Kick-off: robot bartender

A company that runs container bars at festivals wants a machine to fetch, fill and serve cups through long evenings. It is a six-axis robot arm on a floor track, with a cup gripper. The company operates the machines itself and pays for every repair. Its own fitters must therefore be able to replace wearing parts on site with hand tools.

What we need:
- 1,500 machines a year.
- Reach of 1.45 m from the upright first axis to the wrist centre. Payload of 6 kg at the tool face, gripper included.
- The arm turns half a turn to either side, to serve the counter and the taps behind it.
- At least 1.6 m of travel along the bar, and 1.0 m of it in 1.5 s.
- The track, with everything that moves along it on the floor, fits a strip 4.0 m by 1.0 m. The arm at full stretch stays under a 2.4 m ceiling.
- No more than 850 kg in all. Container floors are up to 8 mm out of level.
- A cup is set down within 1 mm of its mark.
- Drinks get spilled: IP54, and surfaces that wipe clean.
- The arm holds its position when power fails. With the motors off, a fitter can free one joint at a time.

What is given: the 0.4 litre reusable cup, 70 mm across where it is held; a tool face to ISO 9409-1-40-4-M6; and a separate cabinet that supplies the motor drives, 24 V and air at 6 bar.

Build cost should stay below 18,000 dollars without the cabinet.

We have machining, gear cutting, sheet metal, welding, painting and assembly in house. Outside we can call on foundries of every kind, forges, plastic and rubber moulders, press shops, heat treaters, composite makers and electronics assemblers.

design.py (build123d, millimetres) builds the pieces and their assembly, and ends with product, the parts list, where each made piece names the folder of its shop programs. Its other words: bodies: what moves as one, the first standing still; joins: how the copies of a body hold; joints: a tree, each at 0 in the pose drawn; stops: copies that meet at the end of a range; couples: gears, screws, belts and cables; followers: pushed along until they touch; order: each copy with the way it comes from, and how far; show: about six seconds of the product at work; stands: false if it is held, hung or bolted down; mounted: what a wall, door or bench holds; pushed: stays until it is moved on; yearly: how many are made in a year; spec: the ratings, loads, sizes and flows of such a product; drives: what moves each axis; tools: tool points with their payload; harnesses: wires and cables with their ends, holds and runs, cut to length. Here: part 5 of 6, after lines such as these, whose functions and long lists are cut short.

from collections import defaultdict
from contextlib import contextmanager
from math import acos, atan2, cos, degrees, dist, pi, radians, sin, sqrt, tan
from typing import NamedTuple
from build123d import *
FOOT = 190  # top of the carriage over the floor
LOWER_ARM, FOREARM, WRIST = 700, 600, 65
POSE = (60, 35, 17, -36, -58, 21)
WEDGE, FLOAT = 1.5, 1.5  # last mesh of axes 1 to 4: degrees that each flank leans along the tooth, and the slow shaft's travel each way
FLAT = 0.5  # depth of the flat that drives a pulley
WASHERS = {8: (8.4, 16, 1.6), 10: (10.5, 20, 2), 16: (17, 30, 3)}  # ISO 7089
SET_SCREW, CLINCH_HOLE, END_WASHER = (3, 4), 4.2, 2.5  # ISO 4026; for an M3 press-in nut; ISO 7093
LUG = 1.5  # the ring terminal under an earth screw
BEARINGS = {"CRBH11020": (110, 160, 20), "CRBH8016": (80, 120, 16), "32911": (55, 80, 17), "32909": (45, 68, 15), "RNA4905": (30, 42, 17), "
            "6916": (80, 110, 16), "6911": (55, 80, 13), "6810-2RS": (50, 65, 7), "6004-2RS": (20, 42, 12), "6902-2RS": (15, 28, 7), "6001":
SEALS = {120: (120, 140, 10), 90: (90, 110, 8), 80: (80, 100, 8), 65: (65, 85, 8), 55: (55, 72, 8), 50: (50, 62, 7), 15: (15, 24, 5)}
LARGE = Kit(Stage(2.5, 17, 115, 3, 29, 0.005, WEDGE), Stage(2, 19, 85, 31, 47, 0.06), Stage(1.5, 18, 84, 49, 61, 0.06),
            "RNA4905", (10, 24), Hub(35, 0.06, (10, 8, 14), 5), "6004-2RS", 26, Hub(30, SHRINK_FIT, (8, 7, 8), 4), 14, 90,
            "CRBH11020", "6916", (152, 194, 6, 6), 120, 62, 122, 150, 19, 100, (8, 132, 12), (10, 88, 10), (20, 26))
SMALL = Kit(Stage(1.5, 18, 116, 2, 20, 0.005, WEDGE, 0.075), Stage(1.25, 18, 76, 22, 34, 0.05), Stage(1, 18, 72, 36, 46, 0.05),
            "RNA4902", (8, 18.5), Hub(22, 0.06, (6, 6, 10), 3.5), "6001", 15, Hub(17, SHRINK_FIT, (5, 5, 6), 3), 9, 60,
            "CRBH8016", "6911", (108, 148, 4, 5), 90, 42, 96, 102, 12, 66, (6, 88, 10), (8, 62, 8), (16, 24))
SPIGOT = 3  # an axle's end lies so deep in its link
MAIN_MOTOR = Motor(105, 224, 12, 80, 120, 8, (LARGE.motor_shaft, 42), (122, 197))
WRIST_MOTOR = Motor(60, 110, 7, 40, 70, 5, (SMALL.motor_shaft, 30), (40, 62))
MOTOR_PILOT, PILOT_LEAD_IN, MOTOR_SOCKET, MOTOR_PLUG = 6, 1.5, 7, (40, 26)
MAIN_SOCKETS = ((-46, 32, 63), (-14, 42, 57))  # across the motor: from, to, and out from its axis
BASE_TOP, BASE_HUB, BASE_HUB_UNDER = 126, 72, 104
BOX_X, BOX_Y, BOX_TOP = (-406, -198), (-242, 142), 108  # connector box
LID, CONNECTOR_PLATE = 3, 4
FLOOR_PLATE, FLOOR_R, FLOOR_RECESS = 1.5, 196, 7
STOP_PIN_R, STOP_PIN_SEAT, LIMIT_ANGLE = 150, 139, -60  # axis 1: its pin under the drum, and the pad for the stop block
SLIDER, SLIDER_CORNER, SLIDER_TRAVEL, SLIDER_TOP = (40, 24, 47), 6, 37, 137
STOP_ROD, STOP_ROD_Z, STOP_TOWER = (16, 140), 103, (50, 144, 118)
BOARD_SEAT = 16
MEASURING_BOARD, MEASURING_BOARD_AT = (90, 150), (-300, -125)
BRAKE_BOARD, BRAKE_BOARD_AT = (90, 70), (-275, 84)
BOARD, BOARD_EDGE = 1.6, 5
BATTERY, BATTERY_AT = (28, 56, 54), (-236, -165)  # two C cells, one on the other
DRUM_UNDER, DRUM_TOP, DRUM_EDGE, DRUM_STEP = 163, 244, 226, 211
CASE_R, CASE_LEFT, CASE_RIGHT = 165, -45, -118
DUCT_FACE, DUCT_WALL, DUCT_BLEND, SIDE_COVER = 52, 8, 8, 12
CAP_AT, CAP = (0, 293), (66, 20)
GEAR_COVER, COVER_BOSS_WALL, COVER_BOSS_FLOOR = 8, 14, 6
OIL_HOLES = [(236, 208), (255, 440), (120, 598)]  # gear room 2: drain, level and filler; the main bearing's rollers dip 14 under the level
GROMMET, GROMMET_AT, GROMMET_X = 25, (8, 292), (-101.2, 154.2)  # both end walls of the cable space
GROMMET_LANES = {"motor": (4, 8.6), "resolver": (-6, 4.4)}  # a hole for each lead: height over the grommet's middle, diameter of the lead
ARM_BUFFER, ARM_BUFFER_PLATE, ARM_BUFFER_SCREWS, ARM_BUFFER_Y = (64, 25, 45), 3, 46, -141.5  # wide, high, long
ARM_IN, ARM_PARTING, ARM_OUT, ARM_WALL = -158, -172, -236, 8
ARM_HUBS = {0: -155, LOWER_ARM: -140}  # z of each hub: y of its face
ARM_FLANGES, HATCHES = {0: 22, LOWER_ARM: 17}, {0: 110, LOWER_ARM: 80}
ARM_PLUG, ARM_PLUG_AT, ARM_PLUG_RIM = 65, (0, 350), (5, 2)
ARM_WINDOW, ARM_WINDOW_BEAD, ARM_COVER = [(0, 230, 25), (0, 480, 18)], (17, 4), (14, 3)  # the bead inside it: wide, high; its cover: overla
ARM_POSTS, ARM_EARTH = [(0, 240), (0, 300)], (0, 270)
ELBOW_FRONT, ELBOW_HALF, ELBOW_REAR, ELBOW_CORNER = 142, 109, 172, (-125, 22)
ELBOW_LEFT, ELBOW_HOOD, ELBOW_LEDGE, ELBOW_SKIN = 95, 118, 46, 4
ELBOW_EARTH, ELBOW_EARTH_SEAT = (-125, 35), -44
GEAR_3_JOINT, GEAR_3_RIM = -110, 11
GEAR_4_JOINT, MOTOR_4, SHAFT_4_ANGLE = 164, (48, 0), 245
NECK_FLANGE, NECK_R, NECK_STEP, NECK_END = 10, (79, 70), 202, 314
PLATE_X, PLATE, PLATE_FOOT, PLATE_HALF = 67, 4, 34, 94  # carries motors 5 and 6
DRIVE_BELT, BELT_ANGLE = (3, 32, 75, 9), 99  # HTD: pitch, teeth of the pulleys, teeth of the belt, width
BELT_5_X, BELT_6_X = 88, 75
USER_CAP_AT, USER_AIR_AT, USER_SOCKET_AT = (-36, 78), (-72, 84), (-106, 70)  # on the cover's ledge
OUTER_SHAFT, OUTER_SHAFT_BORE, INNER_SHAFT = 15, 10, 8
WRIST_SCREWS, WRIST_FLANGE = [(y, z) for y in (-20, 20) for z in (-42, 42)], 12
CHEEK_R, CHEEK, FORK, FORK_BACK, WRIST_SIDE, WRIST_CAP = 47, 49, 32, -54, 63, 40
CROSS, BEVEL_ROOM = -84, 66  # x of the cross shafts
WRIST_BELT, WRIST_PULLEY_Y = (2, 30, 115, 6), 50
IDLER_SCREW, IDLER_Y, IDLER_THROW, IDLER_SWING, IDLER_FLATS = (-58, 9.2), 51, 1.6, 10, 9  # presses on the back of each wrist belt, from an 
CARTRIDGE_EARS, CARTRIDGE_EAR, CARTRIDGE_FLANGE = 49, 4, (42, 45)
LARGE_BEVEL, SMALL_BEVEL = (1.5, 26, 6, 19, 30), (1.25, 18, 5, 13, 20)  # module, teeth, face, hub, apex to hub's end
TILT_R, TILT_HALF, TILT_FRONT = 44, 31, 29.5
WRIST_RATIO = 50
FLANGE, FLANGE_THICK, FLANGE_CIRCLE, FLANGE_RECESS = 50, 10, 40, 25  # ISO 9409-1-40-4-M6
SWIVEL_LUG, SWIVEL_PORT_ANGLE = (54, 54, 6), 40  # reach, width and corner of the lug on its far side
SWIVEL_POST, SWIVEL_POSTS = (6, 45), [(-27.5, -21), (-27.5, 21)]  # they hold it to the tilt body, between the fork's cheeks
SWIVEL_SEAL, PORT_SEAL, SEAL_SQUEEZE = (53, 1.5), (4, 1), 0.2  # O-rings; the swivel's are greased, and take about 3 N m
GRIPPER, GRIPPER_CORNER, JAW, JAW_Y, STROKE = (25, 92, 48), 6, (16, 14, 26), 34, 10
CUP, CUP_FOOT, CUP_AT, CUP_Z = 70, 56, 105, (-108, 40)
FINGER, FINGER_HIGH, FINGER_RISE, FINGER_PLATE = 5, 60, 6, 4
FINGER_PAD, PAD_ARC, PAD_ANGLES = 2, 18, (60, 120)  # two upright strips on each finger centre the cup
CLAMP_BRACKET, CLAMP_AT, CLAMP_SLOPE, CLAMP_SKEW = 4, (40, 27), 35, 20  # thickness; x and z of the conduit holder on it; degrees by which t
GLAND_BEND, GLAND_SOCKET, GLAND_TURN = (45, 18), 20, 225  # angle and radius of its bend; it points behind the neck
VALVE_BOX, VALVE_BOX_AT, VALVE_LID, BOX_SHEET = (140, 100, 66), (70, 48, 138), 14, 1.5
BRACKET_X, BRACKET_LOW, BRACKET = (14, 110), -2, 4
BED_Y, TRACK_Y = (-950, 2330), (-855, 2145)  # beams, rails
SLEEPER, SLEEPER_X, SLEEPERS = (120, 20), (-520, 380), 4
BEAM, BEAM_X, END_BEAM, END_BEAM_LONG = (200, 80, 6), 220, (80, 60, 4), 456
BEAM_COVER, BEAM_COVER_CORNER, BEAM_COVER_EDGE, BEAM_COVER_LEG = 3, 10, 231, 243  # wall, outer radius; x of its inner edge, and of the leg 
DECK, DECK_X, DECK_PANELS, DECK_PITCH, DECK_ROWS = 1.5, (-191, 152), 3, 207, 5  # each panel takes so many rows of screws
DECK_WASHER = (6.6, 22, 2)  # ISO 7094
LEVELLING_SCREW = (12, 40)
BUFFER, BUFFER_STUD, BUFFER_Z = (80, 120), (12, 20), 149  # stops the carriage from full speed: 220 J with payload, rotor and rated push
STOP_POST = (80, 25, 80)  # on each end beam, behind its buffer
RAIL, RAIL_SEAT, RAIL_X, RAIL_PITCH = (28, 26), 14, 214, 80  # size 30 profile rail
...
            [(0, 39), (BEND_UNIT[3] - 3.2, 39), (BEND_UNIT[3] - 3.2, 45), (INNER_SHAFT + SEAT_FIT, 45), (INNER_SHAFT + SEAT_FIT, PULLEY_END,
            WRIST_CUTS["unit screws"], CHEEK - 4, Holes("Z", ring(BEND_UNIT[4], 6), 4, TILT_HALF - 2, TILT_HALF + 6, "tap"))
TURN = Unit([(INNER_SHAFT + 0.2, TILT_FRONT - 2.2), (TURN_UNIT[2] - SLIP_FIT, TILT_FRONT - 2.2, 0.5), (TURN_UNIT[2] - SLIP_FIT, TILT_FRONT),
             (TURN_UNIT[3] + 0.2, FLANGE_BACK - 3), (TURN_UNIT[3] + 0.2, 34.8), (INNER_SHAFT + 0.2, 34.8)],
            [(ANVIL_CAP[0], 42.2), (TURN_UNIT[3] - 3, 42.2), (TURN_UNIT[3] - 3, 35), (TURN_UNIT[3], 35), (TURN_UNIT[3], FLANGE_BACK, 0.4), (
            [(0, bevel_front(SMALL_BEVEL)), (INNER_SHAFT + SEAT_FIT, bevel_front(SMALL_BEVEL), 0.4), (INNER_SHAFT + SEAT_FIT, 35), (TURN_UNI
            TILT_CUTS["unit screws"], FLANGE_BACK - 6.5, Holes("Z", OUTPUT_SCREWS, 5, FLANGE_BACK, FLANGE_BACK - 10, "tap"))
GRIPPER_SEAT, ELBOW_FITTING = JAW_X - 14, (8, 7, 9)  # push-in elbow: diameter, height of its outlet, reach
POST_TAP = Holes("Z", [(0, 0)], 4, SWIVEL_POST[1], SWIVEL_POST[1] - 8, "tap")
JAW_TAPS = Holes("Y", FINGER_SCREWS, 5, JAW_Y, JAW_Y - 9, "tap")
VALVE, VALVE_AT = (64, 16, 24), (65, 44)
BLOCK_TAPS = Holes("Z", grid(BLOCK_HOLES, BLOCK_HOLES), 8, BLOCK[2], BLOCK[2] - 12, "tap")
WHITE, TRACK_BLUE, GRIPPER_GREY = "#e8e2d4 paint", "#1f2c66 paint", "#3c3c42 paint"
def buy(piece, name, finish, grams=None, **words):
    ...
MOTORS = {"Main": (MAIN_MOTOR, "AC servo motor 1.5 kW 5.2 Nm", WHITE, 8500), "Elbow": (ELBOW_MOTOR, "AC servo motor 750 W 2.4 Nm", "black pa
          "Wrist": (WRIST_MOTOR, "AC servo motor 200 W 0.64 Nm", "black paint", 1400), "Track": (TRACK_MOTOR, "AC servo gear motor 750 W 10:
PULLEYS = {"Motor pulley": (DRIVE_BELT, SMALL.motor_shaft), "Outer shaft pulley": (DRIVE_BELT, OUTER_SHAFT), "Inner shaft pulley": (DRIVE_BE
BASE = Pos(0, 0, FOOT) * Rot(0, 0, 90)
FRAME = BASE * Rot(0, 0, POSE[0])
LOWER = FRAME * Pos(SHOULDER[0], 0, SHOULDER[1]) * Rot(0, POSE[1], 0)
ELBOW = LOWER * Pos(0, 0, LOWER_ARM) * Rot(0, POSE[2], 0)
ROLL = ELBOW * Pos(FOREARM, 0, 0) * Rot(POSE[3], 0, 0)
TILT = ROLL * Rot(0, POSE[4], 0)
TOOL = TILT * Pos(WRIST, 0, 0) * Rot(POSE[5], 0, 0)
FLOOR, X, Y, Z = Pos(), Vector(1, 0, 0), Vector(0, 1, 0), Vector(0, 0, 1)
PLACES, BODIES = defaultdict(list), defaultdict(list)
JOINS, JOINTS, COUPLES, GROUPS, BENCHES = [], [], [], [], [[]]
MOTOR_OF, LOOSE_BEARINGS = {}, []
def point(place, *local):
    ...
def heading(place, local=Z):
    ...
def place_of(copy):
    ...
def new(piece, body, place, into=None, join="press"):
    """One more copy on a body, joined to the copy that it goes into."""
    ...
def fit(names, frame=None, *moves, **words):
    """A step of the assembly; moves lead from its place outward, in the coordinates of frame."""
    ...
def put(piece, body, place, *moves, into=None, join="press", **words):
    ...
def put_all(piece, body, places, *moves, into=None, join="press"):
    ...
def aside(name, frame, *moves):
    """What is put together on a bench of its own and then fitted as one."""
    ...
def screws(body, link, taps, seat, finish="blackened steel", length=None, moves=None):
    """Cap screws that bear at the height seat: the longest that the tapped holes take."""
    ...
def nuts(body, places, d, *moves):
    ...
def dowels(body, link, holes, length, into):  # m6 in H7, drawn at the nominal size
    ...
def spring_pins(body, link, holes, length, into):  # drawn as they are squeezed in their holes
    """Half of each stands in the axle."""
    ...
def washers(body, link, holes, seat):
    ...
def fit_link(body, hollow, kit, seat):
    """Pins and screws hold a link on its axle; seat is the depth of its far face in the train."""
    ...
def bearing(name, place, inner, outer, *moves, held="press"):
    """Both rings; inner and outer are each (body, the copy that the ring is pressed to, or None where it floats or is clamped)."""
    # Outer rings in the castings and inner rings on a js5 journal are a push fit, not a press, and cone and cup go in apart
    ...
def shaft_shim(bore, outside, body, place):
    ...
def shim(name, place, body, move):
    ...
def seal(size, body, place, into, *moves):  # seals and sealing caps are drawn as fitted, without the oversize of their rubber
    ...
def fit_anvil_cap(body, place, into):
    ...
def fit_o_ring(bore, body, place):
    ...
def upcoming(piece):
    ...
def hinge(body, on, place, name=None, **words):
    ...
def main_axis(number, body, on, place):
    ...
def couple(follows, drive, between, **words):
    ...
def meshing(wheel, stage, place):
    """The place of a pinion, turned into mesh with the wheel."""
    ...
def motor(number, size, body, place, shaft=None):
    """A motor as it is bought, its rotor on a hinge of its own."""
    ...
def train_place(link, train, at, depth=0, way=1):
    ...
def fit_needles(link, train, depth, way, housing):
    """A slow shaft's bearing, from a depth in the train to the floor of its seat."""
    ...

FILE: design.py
def fit_shafts(number, link, train, case, cover, wheel_place, wheel_copy, sense):
    """The fast and the slow shaft with their wheels and bearings; sense is 1 where the final wheel turns with the axis, -1 where the case does."""
    kit, size, body = train.kit, "Large" if train.kit is LARGE else "Small", case[0]
    slow = meshing(wheel_place, kit.final, train_place(link, train, train.slow))
    fast = meshing(slow, kit.second, train_place(link, train, train.fast))
    fitted = {}
    for (name, at, runs_in, stage), place, wheel_name in zip(train.shafts(), (fast, slow), ("first", "second")):
        own = f"{name} shaft {number}", upcoming(f"{size} {name} shaft")
        hub, end, moves = kit.hub(stage), plunger_bore(kit), [Z * -100]
        if name == "slow":
            put("Thrust pad", body, train_place(link, train, at, end.top + FLOAT), Z * -90, into=case[1])
            fit_needles(link, train, stage.end + 2, 1, case)
            if train is not TRAIN_4:  # it goes down nearer the axle, slides its wheel under the fast shaft's bearing, and is pushed home
                moves = [Z * (stage.end - end.top - FLOAT - 1), (place.inverse() * wheel_place).position / 2, *moves]
        with aside(own[0], place, *moves):
            put(f"{size} {name} shaft", own[0], place)
            key = buy("Key {}x{}x{}".format(*hub.key), "parallel key DIN 6885 B {} x {} x {}".format(*hub.key), "steel", material="steel C45")
            put(key, own[0], place * Pos(hub.seat / 2 - hub.sunk, 0, key_start(stage)), X * 20, into=own[1])
            fitted[name] = own[1], put(f"{size} {wheel_name} wheel", own[0], place, Z * 50, into=own[1])
            if name == "slow":  # grease holds spring and ball in until the shaft stands in the case; it is drawn in the middle of its float
                put(f"{'Roll' if train is TRAIN_4 else size} mesh spring", own[0], place * Pos(0, 0, end.floor), Z * 40)
                ball = kit.plunger[0]
                put(buy(f"Ball {ball}", f"BALL {ball}", "steel"), own[0], place * Pos(0, 0, end.top + FLOAT - ball / 2), Z * 20)
            else:  # the inner rings are pressed on with the shaft on an anvil
                bearing(runs_in, train_place(link, train, at, stage.end + 2), own, case, Z * 30)
                cover_bearing = runs_in, train_place(link, train, at, 0, -1), own, (body, cover)
                if train is TRAIN_4:
                    LOOSE_BEARINGS.append(cover_bearing)
                else:
                    bearing(*cover_bearing, Z * 30)
    for name, place in (("slow", slow), ("fast", fast)):
        hinge(f"{name} shaft {number}", body, place)
    couple(f"slow shaft {number}", f"axis {number}", [fitted["slow"][0], wheel_copy], ratio=-sense * train.way * kit.final.ratio)
    couple(f"fast shaft {number}", f"slow shaft {number}", [fitted["fast"][0], fitted["slow"][1]], ratio=-kit.second.ratio)
    return fitted["fast"][1]


def fit_gearbox(number, link, train, case, output, cover, cover_cuts, taps, pins, sense):
    """Everything of axis 1, 2 or 3 up to its gear cover; returns the wheel that the motor drives."""
    kit, size, body = train.kit, "Large" if train.kit is LARGE else "Small", case[0]
    outer_seal, outer_bearing, inner_bearing, inner_seal = stack(kit)
    centre = lambda depth=0, way=1: train_place(link, train, train.centre, depth, way) * Rot(0, 0, sense * POSE[number - 1])
    hollow, lid, bores = (output, upcoming(f"{size} axle")), (body, upcoming(cover)), [BEARINGS[name][0] for name in (kit.outer_bearing, kit.inner_bearing)]
    seal(bores[1], body, centre(inner_seal + SEALS[bores[1]][2], -1), case[1], Z * 90)
    first_wheel = fit_shafts(number, link, train, case, lid[1], centre(), upcoming(f"{size} final wheel"), sense)
    with aside(f"axle {number}", centre(), Z * -110):
        put(f"{size} axle", output, centre())
        put(f"{size} final wheel", output, centre(), Z * 80)
        spring_pins(output, centre(), axle_cuts(kit)["wheel pins"], kit.pins[0], hollow[1])
        screws(output, centre(), axle_cuts(kit)["wheel screws"]._replace(floor=0), kit.final.end)
        bearing(kit.inner_bearing, centre(inner_bearing), hollow, (body, None), Z * 50)
        put("Cable tube" if kit is LARGE else "Small cable tube", output, centre(), Z * 130, into=hollow[1], join="snap")
    dowels(body, link, pins, 20 if kit is LARGE else 16, case[1])
    with aside(f"gear cover {number}", link, along(train.axis) * -70):
        put(cover, body, link)
        fit_needles(link, train, -pinion_room(train.kit), -1, lid)
        bearing(kit.outer_bearing, centre(outer_bearing), hollow, (body, None), Z * 40)
        put(f"{size} clamp ring", body, train_place(link, train, train.centre), Z * 30)
        screws(body, link, cover_cuts["ring screws"], train.h(kit.clamp_ring[2]))
    screws(body, link, taps, train.h(-GEAR_COVER), WHITE)
    put(f"{size} seal sleeve", output, centre(), Z * -40, into=hollow[1])
    seal(kit.track, body, centre(outer_seal), lid[1], Z * -40)
    fit([shaft_shim(bores[0] - 2, kit.track, output, centre(axle_end(kit) + SPIGOT))], centre(), Z * -30)
    return first_wheel


def fit_gear_motor(number, size, link, train, body, first_wheel, taps, turn, *moves):
    sizes, kit = MOTORS[size][0], train.kit
    place = train_place(link, train, train.motor, kit.motor_seat) * Rot(0, 0, turn)
    with aside(f"motor {number}", link, *moves):
        rotor = motor(number, size, body, place)
        fit_o_ring(sizes.pilot - 3, body, place * Pos(0, 0, -MOTOR_PILOT / 2))
        # The pinion is drawn on by the thread in the shaft's end, which spares the motor's bearings; that thread is left out
        pinion = put(f"{'Large' if kit is LARGE else 'Small'} motor pinion", f"motor {number}", meshing(place_of(first_wheel), kit.first, train_place(link, train, train.motor)), Z * -40, into=rotor)
    couple(f"motor {number}", f"fast shaft {number}", [pinion, first_wheel], ratio=-kit.first.ratio)
    screws(body, link, taps, train.h(kit.motor_seat + sizes.flange), WHITE if kit is LARGE else "blackened steel")


def fit_pulley(piece, body, shaft, flange, way, move):
    """It slides on to the shaft's flat, with its flange at that height; two set screws lock it."""
    (belt, bore), place = PULLEYS[piece], place_of(shaft) * facing("Z", (0, 0), flange, way)
    copy = put(piece, body, place, move)
    for axis, taps in pulley_taps(belt, bore).items():
        put("Set screw", body, place * taps._replace(top=bore / 2 - FLAT * (axis == "X") + SET_SCREW[1]).places()[0], Z * 12)
    return copy


def bevel_place(link, apex, axis, mate, turn=0):
    return link * Plane(apex, mate, axis).location * Rot(0, 0, turn)


# ---- Track
sleepers = put_all("Sleeper", "track", [Pos(0, y) for y in SLEEPER_Y])
bed_earth, = screws("track", place_of(sleepers[0]), SLEEPER_CUTS["earth screw"], SLEEPER[1] + LUG)
for piece, place in (("Rack beam", FLOOR), ("Plain beam", FLOOR), ("Chain trough", Pos(0, 0, SLEEPER[1]))):
    welded = put(piece, "track", place, Z * 150)
    JOINS += [[welded, bar, "weld"] for bar in sleepers[piece == "Chain trough":]]
OTHER_END = Pos(0, 2 * BED_MIDDLE) * Rot(0, 0, 180)
for piece, place, under in (("Cam pad", FLOOR, "Rack"), ("Rack pad", FLOOR, "Rack"), ("Plain pad", FLOOR, "Plain"), ("Plain pad", Pos(-2 * RAIL_X, 2 * TRACK_MIDDLE) * Rot(0, 0, 180), "Plain")):
    put(piece, "track", place, Z * 100, into=f"{under} beam-1", join="weld")
for place in (FLOOR, OTHER_END):
    welded = put("End beam", "track", place * Pos(0, BED_Y[0] + END_BEAM[0] / 2, BEAM_TOP + END_BEAM[1] / 2), Z * 100)
    JOINS += [[welded, f"{under} beam-1", "weld"] for under in ("Rack", "Plain")]
    put("Stop post", "track", place * Pos(0, BED_Y[0] + END_BEAM[0], BUFFER_Z), Y * 50, into=welded, join="weld")
for bar in sleepers:
    jacks = SLEEPER_CUTS["levelling screws"]
    nuts("track", [place_of(bar) * place for place in jacks.places()], jacks.d, Z * 30)
    screws("track", place_of(bar), jacks, LEVELLING_SCREW[1], length=LEVELLING_SCREW[1])
for y in sorted(DECK_Y, key=lambda y: -abs(y - BED_MIDDLE)):  # the end panels slide under the stop posts
    put("Deck panel", "track", Pos(0, y, BEAM_TOP), *([Y * 40 * sign(BED_MIDDLE - y)] if y != BED_MIDDLE else []), Z * 120)
for side, place in ((-1, OTHER_END), (1, FLOOR)):
    taps = beam_cuts(side)
    put_all("Deck washer", "track", taps["deck screws"]._replace(top=BEAM_TOP + DECK).places(), Z * 40)
    screws("track", FLOOR, taps["deck screws"], BEAM_TOP + DECK + DECK_WASHER[2])
    for y in (0, BED_LONG / 2):
        put("Beam cover", "track", place * Pos(0, y), Z * 100)
    put_all("Button screw", "track", taps["cover screws"]._replace(top=side * (BEAM_SIDE + BEAM_COVER)).places(), Z * 15)
for place in PLACES["Stop post"]:
    put("Buffer", "track", place * POST_CUTS["buffer"].places()[0], Z * 40)
TRAVEL = [y - side * (END_BEAM[0] + STOP_POST[1] + BUFFER[1]) - end for y, side, end in zip(BED_Y, (-1, 1), CARRIAGE_Y)]
for side in (-1, 1):
    put("Guide rail", "track", Pos(side * RAIL_X, 0, RAIL_FOOT), Z * 100)
    screws("track", FLOOR, pad_cuts(side)["rail screws"], RAIL_FOOT + RAIL_SEAT)
track_rack = put("Rack", "track", Pos(RACK_LINE, RACK_START + RACK_LONG, RAIL_FOOT) * Rot(0, 0, 180), Z * 100)
screws("track", FLOOR, pad_cuts(1)["rack screws"], RAIL_FOOT + RACK - 12)
put("Home cam", "track", Pos(0, 0, RAIL_FOOT), Z * 60)
screws("track", FLOOR, pad_cuts(1)["cam screws"], RAIL_FOOT + CAM_CUTS["counterbores"].floor)
for y in BLOCK_Y:
    put_all("Guide block", "carriage", [Pos(side * RAIL_X, y, RAIL_FOOT) for side in (-1, 1)], Y * (TRACK_Y[1] - y + BLOCK[1] / 2 + 3), Z * 100)
with aside("carriage", FLOOR, Z * 250):
    put("Carriage", "carriage", Pos(0, 0, FOOT - CARRIAGE))
    for y in STRIKER_Y:
        striker = put("Striker", "carriage", Pos(0, y, FOOT - CARRIAGE), Z * -40)
        screws("carriage", place_of(striker), STRIKER_CUTS["screws"], CARRIAGE)
screws("carriage", Pos(0, 0, RAIL_FOOT), BLOCK_TAPS._replace(at=BLOCK_SCREWS), FOOT - RAIL_FOOT)
put("Home switch", "carriage", Pos(*HOME_AT, FOOT), Z * 60)
ROLLING = -360 / (pi * RACK_MODULE * TRACK_PINION)  # degrees of the pinion for each mm
rolled = Rot(0, 0, (TRACK_DRIVE_AT[1] - RACK_START) * ROLLING)
with aside("track drive", FLOOR, Z * 100):
    shaft = motor(7, "Track", "carriage", Pos(*TRACK_DRIVE_AT, FOOT) * Rot(0, 0, 90), Pos(*TRACK_DRIVE_AT, FOOT) * rolled)
    pinion = put("Track pinion", "motor 7", Pos(*TRACK_DRIVE_AT, FOOT - TRACK_MOTOR.shaft[1]) * rolled, Z * -50, into=shaft)
    put(buy("End washer", "large washer ISO 7093 for M10", "blackened steel"), "motor 7", place_of(shaft) * SHAFT_END_TAP.places()[0], Z * 20)
    screws("motor 7", place_of(shaft), SHAFT_END_TAP, SHAFT_END_TAP.top - END_WASHER)
screws("carriage", Pos(0, 0, FOOT - CARRIAGE), CARRIAGE_CUTS["gearbox screws"], CARRIAGE + TRACK_MOTOR.flange)
put("Tow arm", "carriage", Plane((ARM_WEB, 0, 0), Z, -X).location, X * 100)
screws("carriage", Pos(0, 0, FOOT - CARRIAGE), CARRIAGE_CUTS["arm screws"], CARRIAGE + CHAIN_ARM, length=25)
rear_post = put("Long tie post", "carriage", Pos(*CARRIAGE_POSTS[0], FOOT), Z * 40)
chain = put("Energy chain", "track", FLOOR, Y * 900)
CHAIN_ENDS = (("track", CHAIN_ANCHOR, CHAIN_LOW), ("carriage", CHAIN_END, CHAIN_HIGH))
for body, y, z in CHAIN_ENDS:
    put("Chain clamp", body, Pos(0, y, z), Y * -80)
JOINTS.append({"name": "track", "type": "slide", "on": "track", "moves": "carriage", "at": [RAIL_X, 0, BEAM_TOP], "axis": [0, 1, 0], "range": TRAVEL, "flexes": chain})
couple("motor 7", "track", [pinion, track_rack], ratio=ROLLING)

with aside("robot", FLOOR, Z * 400):
    # ---- Frame, base and lower arm
    frame_case = "frame", put("Frame", "frame", FRAME)
    wheel_1 = fit_gearbox(1, FRAME, TRAIN_1, frame_case, "carriage", "Drum gear cover", COVER_1_CUTS, FRAME_CUTS["cover 1 screws"], FRAME_CUTS["cover 1 dowels"], -1)
    wheel_2 = fit_gearbox(2, FRAME, TRAIN_2, frame_case, "lower arm", "Shoulder gear cover", COVER_2_CUTS, FRAME_CUTS["cover 2 screws"], FRAME_CUTS["cover 2 dowels"], 1)
    for piece, holes in (("Drain plug", COVER_1_CUTS["drain"]), ("Damper", COVER_1_CUTS["stop pin"]), ("Sight glass", FRAME_CUTS["sight glass"]), ("Sight glass", FRAME_CUTS["level glass"]),
                         ("Breather plug", FRAME_CUTS["filler"]), ("Oil plug", COVER_2_CUTS["oil holes"]._replace(at=OIL_HOLES[:2])),
                         ("Breather plug", COVER_2_CUTS["oil holes"]._replace(at=OIL_HOLES[2:])), ("Tie post", FRAME_CUTS["posts"])):
        put_all(piece, "frame", [FRAME * place for place in holes.places()], Z * 90)
    for name, seat in BUFFER_SEATS.items():
        fit([new("Arm buffer", "frame", FRAME * seat.location)], FRAME, Y * -40)
        screws("frame", FRAME, COVER_2_CUTS[f"{name} buffer screws"], ARM_BUFFER_PLATE)
    frame_earth, = screws("frame", FRAME, FRAME_CUTS["earth screw"], FRAME_CUTS["earth screw"].top + LUG)
    with aside("base", BASE, Z * -150):
        put("Base", "carriage", BASE)
        slider = put("Stop slider", "stop slider", BASE * Pos(STOP_PIN_R, 0, SLIDER_TOP - SLIDER[2]), Z * 40)
        put(buy("Stop rod", "ISO2338 {}x{}".format(*STOP_ROD), "steel"), "carriage", BASE * facing("Y", (STOP_PIN_R, STOP_ROD_Z), -STOP_ROD[1] / 2), Z * 150, into="Base-1")
        JOINTS.append({"name": "stop slider", "type": "slide", "on": "carriage", "moves": "stop slider", "at": point(BASE, STOP_PIN_R, 0, STOP_ROD_Z), "axis": heading(BASE, Y),
                       "range": [-SLIDER_TRAVEL, SLIDER_TRAVEL]})
        for piece, at in (("Measuring board", MEASURING_BOARD_AT), ("Brake board", BRAKE_BOARD_AT), ("Battery", BATTERY_AT), ("Tie post", BASE_POST)):
            put(piece, "carriage", BASE * Pos(*at, BOARD_SEAT), Z * 105)
        screws("carriage", BASE, BASE_CUTS["board screws"]._replace(at=BOARD_SCREWS), BOARD_SEAT + BOARD)
        screws("carriage", BASE, BASE_CUTS["board screws"]._replace(at=BATTERY_SCREWS), BOARD_SEAT + 2)
        earth_screw, = screws("carriage", BASE, BASE_CUTS["post and earth"]._replace(at=[EARTH_AT]), BOARD_SEAT + LUG)
    fit_link("carriage", "Large axle-1", LARGE, BASE_HUB_UNDER - DRUM_UNDER)
    main_axis(1, "frame", "carriage", FRAME * Pos(0, 0, DRUM_UNDER))
    fit_gear_motor(1, "Main", FRAME, TRAIN_1, "frame", wheel_1, FRAME_CUTS["motor 1 screws"], 0, Z * 80)
    fit_gear_motor(2, "Main", FRAME, TRAIN_2, "frame", wheel_2, FRAME_CUTS["motor 2 screws"], 180, Y * 260)
    grommets = [put("Motor grommet", "frame", FRAME * facing("X", GROMMET_AT, x, way) * Rot(0, 0, 90 - 90 * way), Z * 15, into="Frame-1") for x, way in zip(GROMMET_X, (-1, 1))]
    with aside("lower arm", LOWER, Y * -80):
        put("Lower arm", "lower arm", LOWER)
        for piece, place in zip(("Stop pin", "Damper"), ARM_CUTS["dampers"].places()):
            put(piece, "lower arm", LOWER * place, Z * 90)
        put_all("Tie post", "lower arm", [LOWER * place for place in ARM_CUTS["posts"].places()], Z * 90)
        arm_earth, = screws("lower arm", LOWER, ARM_CUTS["earth screw"], ARM_POST_SEAT - LUG, moves=[Z * 90])
    fit_link("lower arm", "Large axle-2", LARGE, ARM_HUBS[0] - ARM_FLANGES[0] - CASE_RIGHT)
    main_axis(2, "lower arm", "frame", LOWER * facing("Y", (0, 0), CASE_RIGHT))

    # ---- Upper arm
    with aside("upper arm", ELBOW, Y * 80):
        elbow_case = "elbow", put("Elbow housing", "elbow", ELBOW)
        wheel_3 = fit_gearbox(3, ELBOW, TRAIN_3, elbow_case, "lower arm", "Elbow gear cover", COVER_3_CUTS, ELBOW_CUTS["gear cover screws"], ELBOW_CUTS["gear cover dowels"], -1)
        put_all("Oil plug", "elbow", [ELBOW * place for place in COVER_3_CUTS["oil holes"].places()], Z * 30)
        elbow_earth, = screws("elbow", ELBOW, ELBOW_CUTS["earth screw"], ELBOW_EARTH_SEAT + LUG)
        on_tube = lambda x, way=1: ROLL * facing("X", (0, 0), x - FOREARM, way)
        tube, neck, outer_shaft, inner_shaft = ("forearm", "Forearm-1"), ("elbow", "Neck-1"), ("outer shaft", "Outer drive shaft-1"), ("inner shaft", "Inner drive shaft-1")
        bearing("6902-2RS", on_tube(TRAIN_4.h(CEILING), -1), outer_shaft, elbow_case, Z * -60)
        wheel_4 = fit_shafts(4, ELBOW, TRAIN_4, elbow_case, neck[1], on_tube(0, -1), "Roll wheel-1", 1)
        dowels("elbow", ELBOW, ELBOW_CUTS["neck dowels"], 16, elbow_case[1])
        with aside("forearm", ELBOW, X * 60):
            put("Neck", "elbow", ELBOW)
            fit_needles(ELBOW, TRAIN_4, -pinion_room(SMALL), -1, neck)
            bearing(*LOOSE_BEARINGS.pop(), Z * -50)  # the fast shaft's, which the roll wheel could not pass
            bearing("32911", on_tube(FRONT_BEARING + BEARINGS["32911"][2], -1), tube, neck, Z * -50)
            seal(65, "elbow", on_tube(NECK_END - 1, -1), neck[1], Z * -30)
            put("Forearm", "forearm", on_tube(0), Z * 180)
            shim("32909", on_tube(GEAR_4_JOINT), "elbow", Z * -60)
            bearing("32909", on_tube(GEAR_4_JOINT), tube, neck, Z * -60)
            put("Roll wheel", "forearm", on_tube(0), Z * -50)
            screws("forearm", on_tube(0), FOREARM_CUTS["wheel screws"], ROLL_WHEEL_CUTS["counterbores"].floor)
        screws("elbow", ELBOW, ELBOW_CUTS["neck screws"], ELBOW_FRONT + NECK_FLANGE, WHITE)
        fit_anvil_cap("elbow", train_place(ELBOW, TRAIN_4, TRAIN_4.fast, WALL_4), elbow_case[1])
        apex = Vector(CROSS, 0, 0)
        with aside("drive shafts", ROLL, X * 450):
            put("Outer drive shaft", "outer shaft", on_tube(0))
            put("Bearing plate", "forearm", on_tube(0), Z * 50)
            bearing("6902-2RS", on_tube(APEX - LARGE_BEVEL[4], -1), outer_shaft, ("forearm", "Bearing plate-1"), Z * -40)
            outer_bevel = put("Large bevel", "outer shaft", bevel_place(ROLL, apex, -X, -Y), Z * -40, into=outer_shaft[1])
            put("Inner drive shaft", "inner shaft", on_tube(0), Z * 450)
            for x, way, held in ((BELT_5_X, 1, "press"), (APEX - SMALL_BEVEL[4] - 0.5, -1, "glue")):
                bearing("MR128-2RS", on_tube(x, way), inner_shaft, outer_shaft, Z * -40, held=held)
            inner_bevel = put("Small bevel", "inner shaft", bevel_place(ROLL, apex, -X, Y), Z * -30, into=inner_shaft[1])
        seal(OUTER_SHAFT, "elbow", on_tube(TRAIN_4.h(DRIVE_SEAL[1])), elbow_case[1], Z * -45)  # from behind, once the anvil has left the bearing's inner ring
        hinge("outer shaft", "forearm", place_of(outer_bevel))
        hinge("inner shaft", "forearm", place_of(inner_bevel))
        belt_x, wide = {5: BELT_5_X, 6: BELT_6_X}, pulley_width(DRIVE_BELT)
        belt_place = lambda number, way: ELBOW * facing("X", (0, 0), belt_x[number]) * Rot(0, 0, way * BELT_ANGLE)
        # Belt 5 is hung on its shaft's pulley and belt 6 on its motor's; the motor plate comes in from the left behind them and slides forward.
        driven = {5: fit_pulley("Outer shaft pulley", *outer_shaft, BELT_5_X + wide, -1, Z * 40)}
        belts = {5: put("Drive belt", "elbow", belt_place(5, 1), Z * -40)}
        driven[6] = fit_pulley("Inner shaft pulley", *inner_shaft, BELT_6_X + wide, -1, Z * 30)
        with aside("wrist motors", ELBOW, X * -wide, Y * 160):
            plate_place = ELBOW * facing("X", (0, 0), PLATE_X)
            put("Motor plate", "elbow", plate_place)
            driving = {}
            for number, at in WRIST_MOTORS.items():
                with aside(f"motor {number}", ELBOW, X * -60):
                    rotor = motor(number, "Wrist", "elbow", ELBOW * facing("X", at, PLATE_X, -1) * Rot(0, 0, -90))
                    driving[number] = fit_pulley("Motor pulley", f"motor {number}", rotor, PLATE_X - belt_x[number], -1, Z * 40)
                nut_plate = put("Nut plate", "elbow", plate_place * Pos(*at, PLATE), Z * 50)
                screws("elbow", place_of(nut_plate), NUT_PLATE_CUTS["screws"]._replace(floor=PLATE), -PLATE - WRIST_MOTOR.flange, length=16)
            belts[6] = put("Drive belt", "elbow", belt_place(6, -1), Z * 40)
        screws("elbow", ELBOW, ELBOW_CUTS["motor plate screws"], MOTOR_3_SEAT + PLATE, length=16)
        put("Long tie post", "elbow", plate_place * facing("Z", ELBOW_POST, 0, -1), Z * 40)
        for number, shaft in ((5, "outer shaft"), (6, "inner shaft")):
            couple(f"motor {number}", shaft, [driving[number], driven[number]], belt=belts[number])
        corners = ELBOW_CUTS["motor 4 screws"]
        fit_gear_motor(4, "Wrist", ELBOW, TRAIN_4, "elbow", wheel_4, corners._replace(at=corners.at[1:]), 180, X * -34, Y * 100)
        signal_post = put("Motor post", "elbow", ELBOW * facing("X", corners.at[0], MOTOR_4_SEAT - WRIST_MOTOR.flange, -1), Z * 40)
        fit_gear_motor(3, "Elbow", ELBOW, TRAIN_3, "elbow", wheel_3, ELBOW_CUTS["motor 3 screws"], 180, Y * 100)
        main_axis(3, "elbow", "lower arm", ELBOW * facing("Y", (0, 0), GEAR_3_JOINT))
        main_axis(4, "forearm", "elbow", on_tube(FRONT_BEARING))

        # ---- Wrist
        across = lambda way, x=0, height=0: ROLL * facing("Y", (x, 0), way * height, way)
        dowels("forearm", on_tube(0), FOREARM_CUTS["wrist dowel"], 16, tube[1])
        with aside("wrist", ROLL, X * 60):
            fork, trunnion, tilt_place = ("forearm", put("Wrist fork", "forearm", ROLL)), ("tilt", "Trunnion-1"), TILT * facing("Y", (0, 0), 0)
            pulleys = {}
            seal(50, "forearm", ROLL * facing("Y", (0, 0), TRUNNION_SEAL, -1), fork[1], Z * -30)
            for name, way, size, bevel, mate, drive in (("Bend", -1, "Large", LARGE_BEVEL, outer_bevel, "outer shaft"), ("Turn", 1, "Small", SMALL_BEVEL, inner_bevel, "inner shaft")):
                own, shaft, ears = f"{name.lower()} cross shaft", upcoming(f"{name} cross shaft"), WRIST_CUTS[f"{'left' if way > 0 else 'right'} holder screws"]
                fit([shaft_shim(ears.d, 2 * CARTRIDGE_EAR - 2, "forearm", ROLL * place) for place in ears.places()], across(way), Z * 20)
                with aside(own, across(way), Z * 60):
                    holder = "forearm", put("Bearing holder", "forearm", across(way, CROSS))
                    fit_o_ring(HOLDER_GROOVE[0], "forearm", across(way, CROSS, sum(HOLDER_GROOVE[1:]) / 2))
                    for height in (CHEEK - BEARINGS["6902-2RS"][2], CROSS_SEAT):
                        bearing("6902-2RS", across(way, CROSS, height), (own, shaft), holder, Z * -40)
                    put(f"{name} cross shaft", own, across(way, CROSS), Z * -50)
                    gear = put(f"{size} bevel", own, bevel_place(ROLL, apex, Y * way, -X, 180 / bevel[1]), Z * -30, into=shaft)
                screws("forearm", ROLL, ears, way * CARTRIDGE_FLANGE[1])
                hinge(own, "forearm", across(way, CROSS))
                couple(drive, own, [mate, gear], ratio=-1)
                pulleys[own] = fit_pulley("Wrist pulley", own, shaft, WRIST_PULLEY_Y, 1, Z * 30)
        screws("forearm", on_tube(0), FOREARM_CUTS["wrist screws"], FOREARM_END + WRIST_FLANGE, WHITE)  # before the tilt body, which would stand in the driver's way
        put("Tilt body", "tilt", tilt_place, X * 110)
        bend = fit([new("Bend gear case", "forearm", across(-1)), new("Bend gear output", "tilt", TILT * facing("Y", (0, 0), 0, -1)), new("Bend gear generator", "bend input", across(-1))], ROLL, Y * -40)
        screws("forearm", ROLL, BEND.screws, -BEND.seat)
        screws("tilt", place_of(bend[1]), BEND.taps, -TILT_WEB)
        with aside("trunnion", ROLL, Y * 60):
            put("Trunnion", "tilt", tilt_place)
            bearing("6810-2RS", across(1, 0, TRUNNION_BEARING), trunnion, ("forearm", None), Z * -40)
            for height in (CHEEK - BEARINGS["6902-2RS"][2], CROSS_SEAT):
                bearing("6902-2RS", across(1, 0, height), ("centre shaft", upcoming("Turn cross shaft")), trunnion, Z * -50)
            centre_shaft = put("Turn cross shaft", "centre shaft", tilt_place, Z * -50)
            centre_bevel = put("Small bevel", "centre shaft", tilt_place, Z * -30, into=centre_shaft)
            put("Trunnion shim", "tilt", tilt_place * Pos(0, 0, TILT_HALF), Z * -40)
        screws("tilt", tilt_place, TILT_CUTS["trunnion screws"], TRUNNION_CUTS["counterbores"].floor)
        front = TILT * facing("X", (0, 0), 0)
        flange_place = TOOL * facing("X", (0, 0), -WRIST)
        with aside("turn gear", TILT, X * 60):
            turn = fit([new("Turn gear case", "tilt", front), new("Turn gear output", "flange", flange_place), new("Turn gear generator", "turn input", front)])
            input_bevel = put("Small bevel", "turn input", bevel_place(TILT, (0, 0, 0), X, Y, 180 / SMALL_BEVEL[1]), Z * -30, into=turn[2])
            fit_anvil_cap("flange", flange_place * Pos(0, 0, OUTPUT_END), turn[1])
        screws("tilt", tilt_place, TURN.screws, TURN.seat)
        with aside("tool flange", flange_place, Z * 30):
            dowels("flange", flange_place, FLANGE_CUTS["tool dowel"], 10, put("Tool flange", "flange", flange_place))
        screws("flange", flange_place, TURN.taps, FLANGE_CUTS["counterbores"].floor)
        for name, own, shaft, on, way in (("bend", "bend input", bend[2], "forearm", -1), ("turn", "centre shaft", centre_shaft, "tilt", 1)):
            drive, idler, side, idler_place = f"{name} cross shaft", f"{name} idler", "left" if way > 0 else "right", across(way) * Pos(*IDLER_AT) * Rot(0, 0, IDLER_SWING)
            belt = put("Wrist belt", "forearm", across(way, CROSS, WRIST_PULLEY_Y), Z * 30)
            hinge(own, on, across(way))
            couple(drive, own, [pulleys[drive], fit_pulley("Wrist pulley", own, shaft, PULLEY_END, -1, Z * -30)], belt=belt)
            with aside(idler, idler_place, Z * 30):
                hub = put("Idler hub", "forearm", idler_place)
                _, roller = bearing("688-2Z", idler_place * Pos(0, 0, IDLER_Y), ("forearm", hub), (idler, None), Z * 20)
            screws("forearm", ROLL, WRIST_CUTS[f"{side} idler screw"], way * IDLER_END, length=16)
            hinge(idler, "forearm", place_of(roller))
            couple(idler, drive, [roller, pulleys[drive]], belt=belt, crossed=True)
            put("Wrist cover", "forearm", ROLL * Rot(90 - 90 * way, 0, 0), Y * 30)
            screws("forearm", ROLL, WRIST_CUTS[f"{side} cover screws"], way * WRIST_COVER_CUTS["counterbores"].floor, WHITE)
        main_axis(5, "tilt", "forearm", tilt_place)
        main_axis(6, "flange", "tilt", TOOL * facing("X", (0, 0), -FLANGE_THICK))
        hinge("turn input", "tilt", front)
        couple("bend input", "axis 5", [bend[2], bend[1]], ratio=WRIST_RATIO, unit=True)
        couple("turn input", "axis 6", [turn[2], turn[1]], ratio=-WRIST_RATIO, unit=True)
        couple("centre shaft", "turn input", [centre_bevel, input_bevel], ratio=-1)
    fit_link("lower arm", "Small axle-1", SMALL, ARM_HUBS[LOWER_ARM] - ARM_FLANGES[LOWER_ARM] - GEAR_3_JOINT)

    # ---- Electrics and covers
    on_panel = lambda at: BASE * facing("X", at, BOX_X[0], -1)
    put("Connector plate", "carriage", BASE * facing("X", (0, 0), BOX_X[0]), Z * -40)
    screws("carriage", BASE, BASE_CUTS["plate screws"], BOX_X[0], WHITE)
    for piece, at in (("Power socket", POWER_AT), ("Signal socket", SIGNAL_AT), ("Signal socket", USER_AT), ("Air union", AIR_AT)):
        put(piece, "carriage", on_panel(at), Z * 40)
    buttons = put_all("Brake button", "carriage", [on_panel(at) for at in BUTTONS_AT], Z * 40)
    screws("carriage", place_of("Connector plate-1"), Holes("Z", POWER_SCREWS, 4, 0, CONNECTOR_PLATE, "tap"), -4, length=8)
    main_plugs = {number: put_all("Motor plug", "frame", [place_of(MOTOR_OF[number][0]) * Plane((end, out, z), -Z, X).location for z, (_, end, out) in zip(MAIN_MOTOR.sockets, MAIN_SOCKETS)],
                                  Z * 10, Y * 120, into=MOTOR_OF[number][0]) for number in (1, 2)}  # they latch, and are not pressed
    on_ledge = lambda at: ELBOW * facing(SEAM, at, -ELBOW_LEDGE, -1)
    with aside("elbow cover", ELBOW, along(SEAM) * -160):
        put("Elbow cover", "elbow", ELBOW)
        for piece, at in (("User socket", USER_SOCKET_AT), ("Air union", USER_AIR_AT), ("Blanking plug", USER_CAP_AT)):
            put(piece, "elbow", on_ledge(at), Z * 40)
    screws("elbow", ELBOW, ELBOW_CUTS["cover screws"], -SEAM_FLANGE, WHITE)
    caps = [(HATCHES[z], facing("Y", (0, z), ARM_OUT, -1)) for z in ARM_HUBS] + [(ARM_PLUG, facing("Y", ARM_PLUG_AT, ARM_IN - 1))]
    for d, place in caps:
        put(buy(f"Sealing cap {d}", f"sealing cap VK {d} x {ARM_WALL}", WHITE, round(d * d / 90), material="rubber NBR"), "lower arm", LOWER * place, Z * 30, into="Lower arm-1")
    put("Arm cover", "lower arm", LOWER, Y * -40)
    screws("lower arm", LOWER, ARM_CUTS["cover screws"], ARM_CUTS["cover screws"].top - ARM_COVER[1], WHITE)
    put("Side cover", "frame", FRAME, Y * 60)
    screws("frame", FRAME, FRAME_CUTS["side cover screws"], SIDE_COVER_CUTS["screw notches"].floor, WHITE)
    put("Cap", "frame", FRAME * SIDE_COVER_CUTS["cap screw"].places()[0], Z * 40)
    screws("frame", FRAME, SIDE_COVER_CUTS["cap screw"], SIDE_COVER_CUTS["cap screw"].top + CAP[1], WHITE)
    put("Floor plate", "carriage", BASE * Pos(0, 0, FLOOR_RECESS - FLOOR_PLATE), Z * -40)
    screws("carriage", BASE, BASE_CUTS["floor screws"], FLOOR_RECESS - FLOOR_PLATE)
    with aside("base lid", BASE, Z * 12, X * -250):
        lid_place = place_of(put("Base lid", "carriage", BASE * Pos(0, 0, BOX_TOP)))
        screws("carriage", lid_place, LID_CUTS["blanking screw"], LID, WHITE, 12)
        put_all("Set screw", "carriage", [lid_place * place for place in LID_CUTS["equipment holes"].places()], Z * 30)
    screws("carriage", BASE, BASE_CUTS["lid screws"], BOX_TOP + LID, WHITE, moves=[Z * 20, X * -250])
    put("Blanking plug", "carriage", lid_place * LID_CUTS["blanking plug"].places()[0], Z * 30)
    put("Stop block", "carriage", BASE * BASE_CUTS["stop screw"].places()[0], Z * 50)
    screws("carriage", BASE, BASE_CUTS["stop screw"], BASE_CUTS["stop screw"].top + STOP_BLOCK_CUTS["counterbore"].floor, WHITE)
side_post, front_post = put_all("Tie post", "carriage", [Pos(*at, FOOT) for at in CARRIAGE_POSTS[1:]], Z * 40)
washers("carriage", BASE, BASE_CUTS["bolt holes"]._replace(d=16), BASE_CUTS["bolt holes"].top)
for at in CARRIAGE_CUTS["foot bolts"].at:
    last_foot_bolt, = screws("carriage", place_of("Carriage-1"), CARRIAGE_CUTS["foot bolts"]._replace(at=[at]), CARRIAGE + BASE_CUTS["bolt holes"].top + WASHERS[16][2], moves=[Z * 81.5, X * 200 * sign(at[0])])
for body, y, z in CHAIN_ENDS:  # closed once the floor cables lie in them
    put("Chain clamp", body, Pos(0, y + CHAIN_CLAMP, z) * Rot(180, 0, 0), Z * -40)
    screws(body, FLOOR, Holes("Z", chain_screws(y), 6, z, 0, "tap"), z + CHAIN[1] / 2, length=60)
nuts("track", [facing("Z", at, SLEEPER[1], -1) for at in chain_screws(CHAIN_ANCHOR)], 6, Z * 12)

# ---- Valve box and gripper
BOX_PLACE = ELBOW * Pos(0, 0, VALVE_BOX_AT[2])
put("Box bracket", "elbow", BOX_PLACE * Pos(0, 0, -BRACKET), Y * 60)
screws("elbow", ELBOW, HOOD_CUTS["equipment holes"], ELBOW_LEFT + BRACKET, WHITE)
put("Valve box", "elbow", BOX_PLACE, Z * 60)
screws("elbow", place_of("Box bracket-1"), BRACKET_CUTS["box screws"], BRACKET + BOX_SHEET, length=6)
put("Valve", "elbow", BOX_PLACE * Pos(0, 0, BOX_SHEET), Z * 90)
screws("elbow", place_of("Box bracket-1"), BRACKET_CUTS["valve screws"], BRACKET + BOX_SHEET + VALVE[2])
for way in (-1, 1):
    put_all("Clinch nut", "elbow", [BOX_PLACE * place * Pos(0, 0, -BOX_SHEET) for place in BOX_CUTS[f"lid screws {way}"].places()], Z * -10, into="Valve box-1")
put("Box grommet", "elbow", BOX_PLACE * BOX_CUTS["inlet"].places()[0], Z * 30, into="Valve box-1", join="snap")
gland = put("Conduit gland", "elbow", BOX_PLACE * BOX_CUTS["outlet"].places()[0] * Rot(0, 0, GLAND_TURN), Z * 30)
put("Gland nut", "elbow", BOX_PLACE * BOX_CUTS["outlet"].places()[0] * Pos(0, 0, -BOX_SHEET), Z * -10, Y * 70)
with aside("adapter", TOOL, X * 30):
    adapter = put("Gripper adapter", "flange", TOOL * facing("X", (0, 0), 0))
    for z in GROOVES_AT[::2]:
        put("Swivel seal", "flange", place_of(adapter) * Pos(0, 0, z), Z * 30)
screws("flange", flange_place, FLANGE_CUTS["tool screws"], WRIST + ADAPTER_CUTS["counterbores"].floor, length=20)
NOSE = TILT * Pos(WRIST, 0, 0)  # at the tool flange, but it doesn't turn with it
posts = put_all("Swivel post", "tilt", [TILT * facing("X", at, TILT_FRONT) for at in SWIVEL_POSTS], Z * 80)
swivel = put("Swivel ring", "tilt", NOSE * facing("X", (0, 0), 0), Z * 30)
for post in posts:
    screws("tilt", place_of(post), POST_TAP, POST_TAP.top + SWIVEL_CUTS["counterbores"].floor - SWIVEL_BACK)
elbows = [put("Elbow fitting", "tilt", place_of(swivel) * SWIVEL_CUTS[port].places()[0] * Rot(0, 0, turn), Z * 10) for port, turn in (("far port", -90), ("near port", 180))]
clip = put("Hose clip", "tilt", place_of(swivel) * SWIVEL_CUTS["hose clip"].places()[0], Z * 10)
clamp_bracket = put("Clamp bracket", "tilt", NOSE * level("Y", -SWIVEL_LUG[0]).location, Z * 30)
screws("tilt", place_of(swivel), SWIVEL_CUTS["bracket screws"], -SWIVEL_LUG[0] - CLAMP_BRACKET)
conduit_clamp = put("Conduit holder", "tilt", place_of(clamp_bracket) * CLAMP_BRACKET_CUTS["holder"].places()[0] * Rot(0, 0, -CLAMP_SLOPE), Z * 14)
put_all("Port seal", "flange", [place_of(adapter) * Pos(*at, ADAPTER_CUTS["port seals"].floor + PORT_SEAL[1] / 2) for at in GRIPPER_PORTS], Z * 10)
JAWS = {"left jaw": TOOL, "right jaw": TOOL * Rot(180, 0, 0)}
fit([new("Gripper body", "flange", TOOL), *(new("Gripper jaw", body, place) for body, place in JAWS.items())], TOOL, X * 40)
screws("flange", place_of(adapter), ADAPTER_CUTS["gripper screws"], GRIPPER_SEAT)
for (body, place), piece, side in zip(JAWS.items(), ("Finger", "Right finger"), (1, -1)):
    with aside(piece.lower(), place, Y * 40):
        finger = put(piece, body, TOOL)
        for angle in PAD_ANGLES:
            put("Finger pad", body, TOOL * Pos(CUP_AT, 0) * Rot(0, 0, side * angle), X * -20, into=finger, join="glue")
        put("Finger plate", body, TOOL * level("Y", side * (JAW_Y + FINGER_PLATE / 2) + FINGER_PLATE / 2).location, Z * -side * 20)
        put("Button screw", body, TOOL * facing("Y", HEEL_SCREW, side * (JAW_Y + FINGER_PLATE), side), Z * 20)
    put_all("Button screw", body, [place * seat for seat in JAW_TAPS._replace(top=JAW_Y + FINGER_PLATE).places()], Z * 20)
    JOINTS.append({"name": body, "type": "slide", "on": "flange", "moves": body, "at": point(place, JAW_X, JAW_Y, 0), "axis": heading(place, Y), "range": [0, STROKE]})  # the cup is drawn rigid, so the last 2 mm of closing are left out
put("Valve box lid", "elbow", BOX_PLACE * Pos(0, 0, VALVE_BOX[2] + BOX_LID_GAP), Z * 40)
for way, x in zip((-1, 1), BOX_LID.x):
    screws("elbow", BOX_PLACE, BOX_CUTS[f"lid screws {way}"]._replace(d=3), x, WHITE, 6)
put("Cup", "flange", TOOL * Pos(CUP_AT, 0), Z * 150)


# ======== Wiring
# The control cabinet stands apart and is left out; its cables come in at the chain's fixed end.
# Rails: 370 V link, switched by one servo driver for each motor (motors 1 and 2: 7 A, 3 and track: 4 A, 4 to 6: 1.5 A; three times that at peaks);
#   24 V 3 A for the brakes; 24 V 0.1 A for the measuring board; 24 V 0.1 A for the valve and the home switch; air at 6 bar.
# Motors 1 to 6: power cable, power socket, arm harness. Each brake has its own pair from the brake board. The cabinet's brake contact frees all six;
#   each shrouded button frees one, and only while the cabinet's key switch stands at service, which feeds B24V.
# Earth: one terminal of the power socket goes to the base, the other up the arm to welded splices in frame and elbow. From these, each casting and
#   each motor has a wire of its own, so that no plug lies in the way of another part's earth. The bed has its own screw and lead.
# Resolvers 1 to 6: arm harness, measuring board, serial link, signal cable. Without the 24 V the whole board runs in pulses from its 7.2 V battery
#   and goes on counting turns; a lost count is set again at the zero marks.
# Track motor, brake and resolver: track cables, to their own driver, which homes on the switch and then on the resolver's zero.
# Gripper valve: user cable, arm harness, valve lead. Stop buttons and door switch open the cabinet's contactors: the link drops and all brakes close.
# The arm harness is loose fine wire, tied with each axis in the middle of its range; it slides in the cable tubes and twists from tie to tie.
# At axis 3 the screened cables run apart, from the lower arm's outer wall right across the elbow: 350 mm along the axis and in its two bends, 440 degrees a metre.

def end(on, by, place, at, out, row=X, **words):
    return {"on": on, "by": by, "at": point(place, *at), "out": heading(place, out), "row": heading(place, row), **words}


def behind(copy, by, sizes, **words):
    return end(copy, by, place_of(copy), (0, 0, -sizes[1]), -Z, **words)


def before(copy, by, sizes, **words):
    return end(copy, by, place_of(copy), (0, 0, sizes[3]), Z, **words)


def hold(place, at, way, **words):
    return {**words, "at": point(place, *at), "along": heading(place, way.normalized())}


def led(place, *spots):
    return [point(place, *at) for at in spots]


def splice(body, place, at, way):
    return {"by": "splice", "body": body, **hold(place, at, way)}


def earth_ring(screw, link, taps, out):
    return end(screw, "ring M6", link, spot(taps.axis, taps.at[0], taps.top), out, along(taps.axis) * sign(taps.top - taps.floor))


def motor_end(number, socket):
    """Socket 0 takes power, earth and brake; socket 1 the resolver."""
    case = MOTOR_OF[number][0]
    sizes = MOTORS[case.split()[0]][0]
    if sizes is MAIN_MOTOR:
        plug = main_plugs[number][socket]
        return end(case, "M17 7", place_of(plug), (0, -MOTOR_PLUG[1] / 2 - 8, MOTOR_PLUG[0] - 11), -Y, drawn=plug, fitted_in_place=True, keyed="coded inserts")
    if sizes is TRACK_MOTOR:
        return end(case, ("M23 6", "M23 12")[socket], place_of(case), (0, sizes.square / 2 + 2 * MOTOR_SOCKET, sizes.sockets[socket]), Y)
    return end(case, ("Micro-Fit 2x3", "Micro-Fit 2x4")[socket], place_of(case), (0, sizes.square / 2 + MOTOR_SOCKET, sizes.sockets[socket]), Y, keyed="axis labels and lead lengths")


def cores(nets, amps, colours=("red", "black", "yellow", "blue", "green", "white", "brown", "grey")):
    return [[net, str(pin), str(pin), colours[(pin - 1) % len(colours)], amps[pin - 1] if isinstance(amps, list) else amps] for pin, net in enumerate(nets, 1)]


AXES = range(1, 7)
PHASE_WIRES = dict(zip(AXES, [("1.5 mm2", 7)] * 2 + [("0.75 mm2", 4)] + [("0.5 mm2", 1.5)] * 3))
PHASES = [f"{phase}{n}" for n in AXES for phase in "UVW"]
BRAKE_AMPS = dict(zip(AXES, (0.75, 0.75, 0.4, 0.3, 0.3, 0.3)))
POWER_PINS, LINK_PINS, USER_PINS = [*PHASES, "B24V", "RELEASE", "B0V"], ["+24V", "0V", "SDA", "SDB"], ["GRIP", "U0V", "U24V", "SPARE"]
POWER_AMPS = [*(PHASE_WIRES[n][1] for n in AXES for _ in "UVW"), 3, 3, 3]
RESOLVER_PINS = {n: ["EXCP", "EXCN", f"SINP{n}", f"SINN{n}", f"COSP{n}", f"COSN{n}", "0V"] for n in AXES}  # the last takes the screen's drain wire
EARTH_TREE = [("power.PE2", "earth.1", 1.5), ("power.PE", "frame splice.1", 1.5),
              *(("frame splice.1", to, 1.5) for to in ("frame earth.1", "motor 1.4", "motor 2.4", "arm earth.1", "elbow splice.1")),
              ("elbow splice.1", "elbow earth.1", 1.5), ("elbow splice.1", "motor 3.4", 0.75), *(("elbow splice.1", f"motor {n}.4", 0.5) for n in AXES[3:])]
ARM_HARNESS = {
    "name": "Arm", "after": main_plugs[2][1],
    "ends": {"power": end("Power socket-1", "ferrule", place_of("Power socket-1"), (0, 0, -12), -Z,
                          pins={**{str(k + 1): point(place_of("Power socket-1"), 5 * (k // 2 - 5), 12 * (k % 2) - 6, -12) for k in range(len(POWER_PINS))},
                                **{name: point(place_of("Power socket-1"), x, 0, -12) for name, x in (("PE", 34), ("PE2", -34))}}),
             "earth": earth_ring(earth_screw, BASE, BASE_CUTS["post and earth"]._replace(at=[EARTH_AT]), -Y),
             "frame earth": earth_ring(frame_earth, FRAME, FRAME_CUTS["earth screw"], -Z), "frame splice": splice("frame", FRAME, (-6, 24, 392), Z),
             "arm earth": earth_ring(arm_earth, LOWER, ARM_CUTS["earth screw"], -X),
             "elbow earth": earth_ring(elbow_earth, ELBOW, ELBOW_CUTS["earth screw"], X), "elbow splice": splice("elbow", ELBOW, (-42, 48, 12), Y),
             "brake in": {"board": "Brake board-1", "ref": "J1"}, "brake out": {"board": "Brake board-1", "ref": "J2"},
             "user": behind("Signal socket-2", "solder", SIGNAL_SOCKET, pitch=2.5), "user top": behind("User socket-1", "solder", USER_SOCKET, pitch=2),
             "air": behind("Air union-1", "fitting", AIR_UNION), "air top": behind("Air union-2", "fitting", AIR_UNION),
             **{f"input {n}": {"board": "Measuring board-1", "ref": f"J{n}", "keyed": "axis labels and lead lengths"} for n in AXES},
             **{f"{name} {n}": motor_end(n, socket) for n in AXES for socket, name in enumerate(("motor", "resolver"))}},
    "holds": {"box": hold(BASE, (-305, 17, 45), X),
              "base": hold(BASE, (BASE_POST[0], 17, 32), X, tie="Tie post-3"),
              "duct low": hold(FRAME, (5, -3, DUCT_POSTS[0][1]), Z, tie="Tie post-1"),
              **{f"{lead} {n} grommet": hold(place_of(copy), (0, rise, -DUCT_WALL / 2), Z, by=copy) for n, copy in enumerate(grommets, 1) for lead, (rise, _) in GROMMET_LANES.items()},
              "duct high": hold(FRAME, (59, -3, 421), X + Z, tie="Tie post-2"),
              "arm low": hold(LOWER, (15, -200, ARM_POSTS[0][1]), Z, tie="Tie post-4"),
              "arm high": hold(LOWER, (15, -200, ARM_POSTS[1][1]), Z, tie="Tie post-5"),
              "elbow": hold(ELBOW, (-20, ELBOW_POST[0], 14), Y * 3 - X, tie="Long tie post-2"),
              "signals": hold(ELBOW, (-11, 83.5, 25), Z * 2 - X, tie=signal_post)},
    "runs": [["power", 90, "box"], ["earth", 100, "box"], ["brake in", 75, "box"], ["brake out", 80, "box"], ["user", 175, "box"], ["air", 135, "box"],
             *([f"input {n}", 310 - 20 * n, *led(BASE, (-290, 22 * n - 190, 80), (-335, -20, 75)), "box"] for n in AXES),
             {"via": ["box", 59, "base"], "cover": "tape"},
             ["base", 520, *led(BASE, (-190, 10, 28), (-70, 0, 36), (0, 0, 104), (0, 0, 240)), "duct low"],
             {"via": ["duct low", 180, *led(FRAME, (-18, 8, 374), (-60, 8, 305)), "motor 1 grommet", 175, *led(FRAME, (-133, -25, 305), (-135, -60, 345)), "motor 1"], "cover": "white sleeve"},
             {"via": ["duct low", 200, *led(FRAME, (-16, 22, 374), (-56, 16, 300)), "resolver 1 grommet", 280, *led(FRAME, (-135, -30, 290), (-133, -80, 350), (-126, -75, 425)), "resolver 1"], "cover": "white sleeve"},
             {"via": ["duct low", 215, *led(FRAME, (35, 22, 378), (105, 12, 304)), "motor 2 grommet", 160, *led(FRAME, (174, 30, 262), (174, 68, 245)), "motor 2"], "cover": "white sleeve"},
             {"via": ["duct low", 230, *led(FRAME, (32, 32, 374), (100, 18, 296)), "resolver 2 grommet", 270, *led(FRAME, (178, 30, 245), (168, 100, 205), (165, 160, 235)), "resolver 2"], "cover": "white sleeve"},
             ["duct low", 60, "frame splice"], ["duct low", 165, *led(FRAME, (30, -20, 378), (85, -26, 335)), "frame earth"],
             {"via": ["duct low", 97, "duct high"], "cover": "tape"},
             ["duct high", 550, *led(FRAME, (110, 22, 460), (150, -35, 486), (150, -150, 486)), *led(LOWER, (4, -203, 50)), "arm low"],
             {"via": ["arm low", 62, "arm high"], "cover": "braid"}, ["arm high", 150, *led(LOWER, (0, -205, 335), (-34, -190, 305)), "arm earth"],
             ["arm high", 570, *led(LOWER, (10, -200, 470), (4, -203, 645), (0, -145, LOWER_ARM - 5), (0, -55, LOWER_ARM)), "elbow"],
             ["arm high", 690, *led(LOWER, (10, -216, 470), (4, -219, 645), (0, -150, LOWER_ARM + 9)), *led(ELBOW, (4, -55, -10), (-14, 35, -18)), "signals"],
             ["elbow", 70, "elbow splice"], ["elbow", 155, *led(ELBOW, (-45, 12, 30), (-80, -36, 35)), "elbow earth"],
             *({"via": ["elbow", length, *led(ELBOW, *way), f"motor {n}"], "cover": "ties"} for n, (length, *way) in {
                 3: [160, (-45, 20, 35), (-80, 5, 55)], 4: [190, (-28, 40, 35), (10, 62, 62)], 5: [165, (-34, 40, 35), (-14, 66, 58)], 6: [190, (-30, 40, 0), (-22, 65, -48)]}.items()),
             *(["signals", length, *led(ELBOW, *way), f"resolver {n}"] for n, (length, *way) in {
                 3: [185, (-14, 66, 60), (-35, 34, 66), (-72, 10, 60)], 4: [135, (0, 78, 70), (28, 58, 82)], 5: [88, (-6, 74, 60)], 6: [235, (8, 84, 58), (32, 84, 25), (26, 83, -35)]}.items()),
             ["signals", 205, *led(ELBOW, (-12, 64, 62), (-35, 32, 80), (-70, -18, 72)), "user top"], ["elbow", 240, *led(ELBOW, (-50, 20, 25), (-110, -5, 40), (-85, -25, 80)), "air top"]],
    "wires": [*([net, f"power.{k + 1}", f"motor {k // 3 + 1}.{k % 3 + 1}", f"{size} 600 V flex {('black', 'brown', 'grey')[k % 3]}", amps]
                for k, net in enumerate(PHASES) for size, amps in [PHASE_WIRES[k // 3 + 1]]),
              *([net, f"power.{POWER_PINS.index(net) + 1}", f"brake in.{pin}", f"0.75 mm2 flex {colour}", 3] for pin, (net, colour) in enumerate((("B24V", "red"), ("RELEASE", "orange"), ("B0V", "blue")), 1)),
              *(["PE", start, to, f"{size} mm2 flex green-yellow"] for start, to, size in EARTH_TREE),
              *([net, f"brake out.{2 * n + pin - 6}", f"motor {n}.{pin}", f"0.34 mm2 flex {colour}", BRAKE_AMPS[n]] for n in AXES for net, pin, colour in ((f"BRAKE{n}", 5, "red"), ("B0V", 6, "blue")))],
    "cables": [*({"kind": "7x0.08 screened robot cable, three twisted pairs and drain", "d": 3.8, "from": f"input {n}", "to": f"resolver {n}", "cores": cores(RESOLVER_PINS[n], 0.03)} for n in AXES),
               {"kind": "4x0.14 screened robot cable", "d": 4, "from": "user", "to": "user top", "cores": cores(USER_PINS, 0.1)},
               {"kind": "PU hose 4x2.5", "d": 4, "from": "air", "to": "air top"}],
}
BASE_LEADS = [
    {"name": name, "after": main_plugs[2][1], "ends": {"a": part, "b": {"board": board, "ref": ref}}, "runs": [{"via": ["a", length, *led(BASE, way), "b"], "cover": "twisted"}],
     "wires": [[net, f"a.{pin}", f"b.{pin}", f"{size} {colour}", amps] for net, pin, _, colour, amps in nets]}
    for name, part, board, ref, length, way, size, nets in (
        ("Serial link", behind("Signal socket-1", "solder", SIGNAL_SOCKET, pitch=2.5), "Measuring board-1", "J7", 125, (-330, -184, 56), "AWG24", cores(LINK_PINS, 0.1)),
        ("Battery lead", end("Battery-1", "lead", place_of("Battery-1"), (0, -20, BATTERY[2]), Z, Y, pitch=2), "Measuring board-1", "J8", 115, (-258, -195, 92), "AWG24", cores(["BAT", "0V"], 0.01)))]
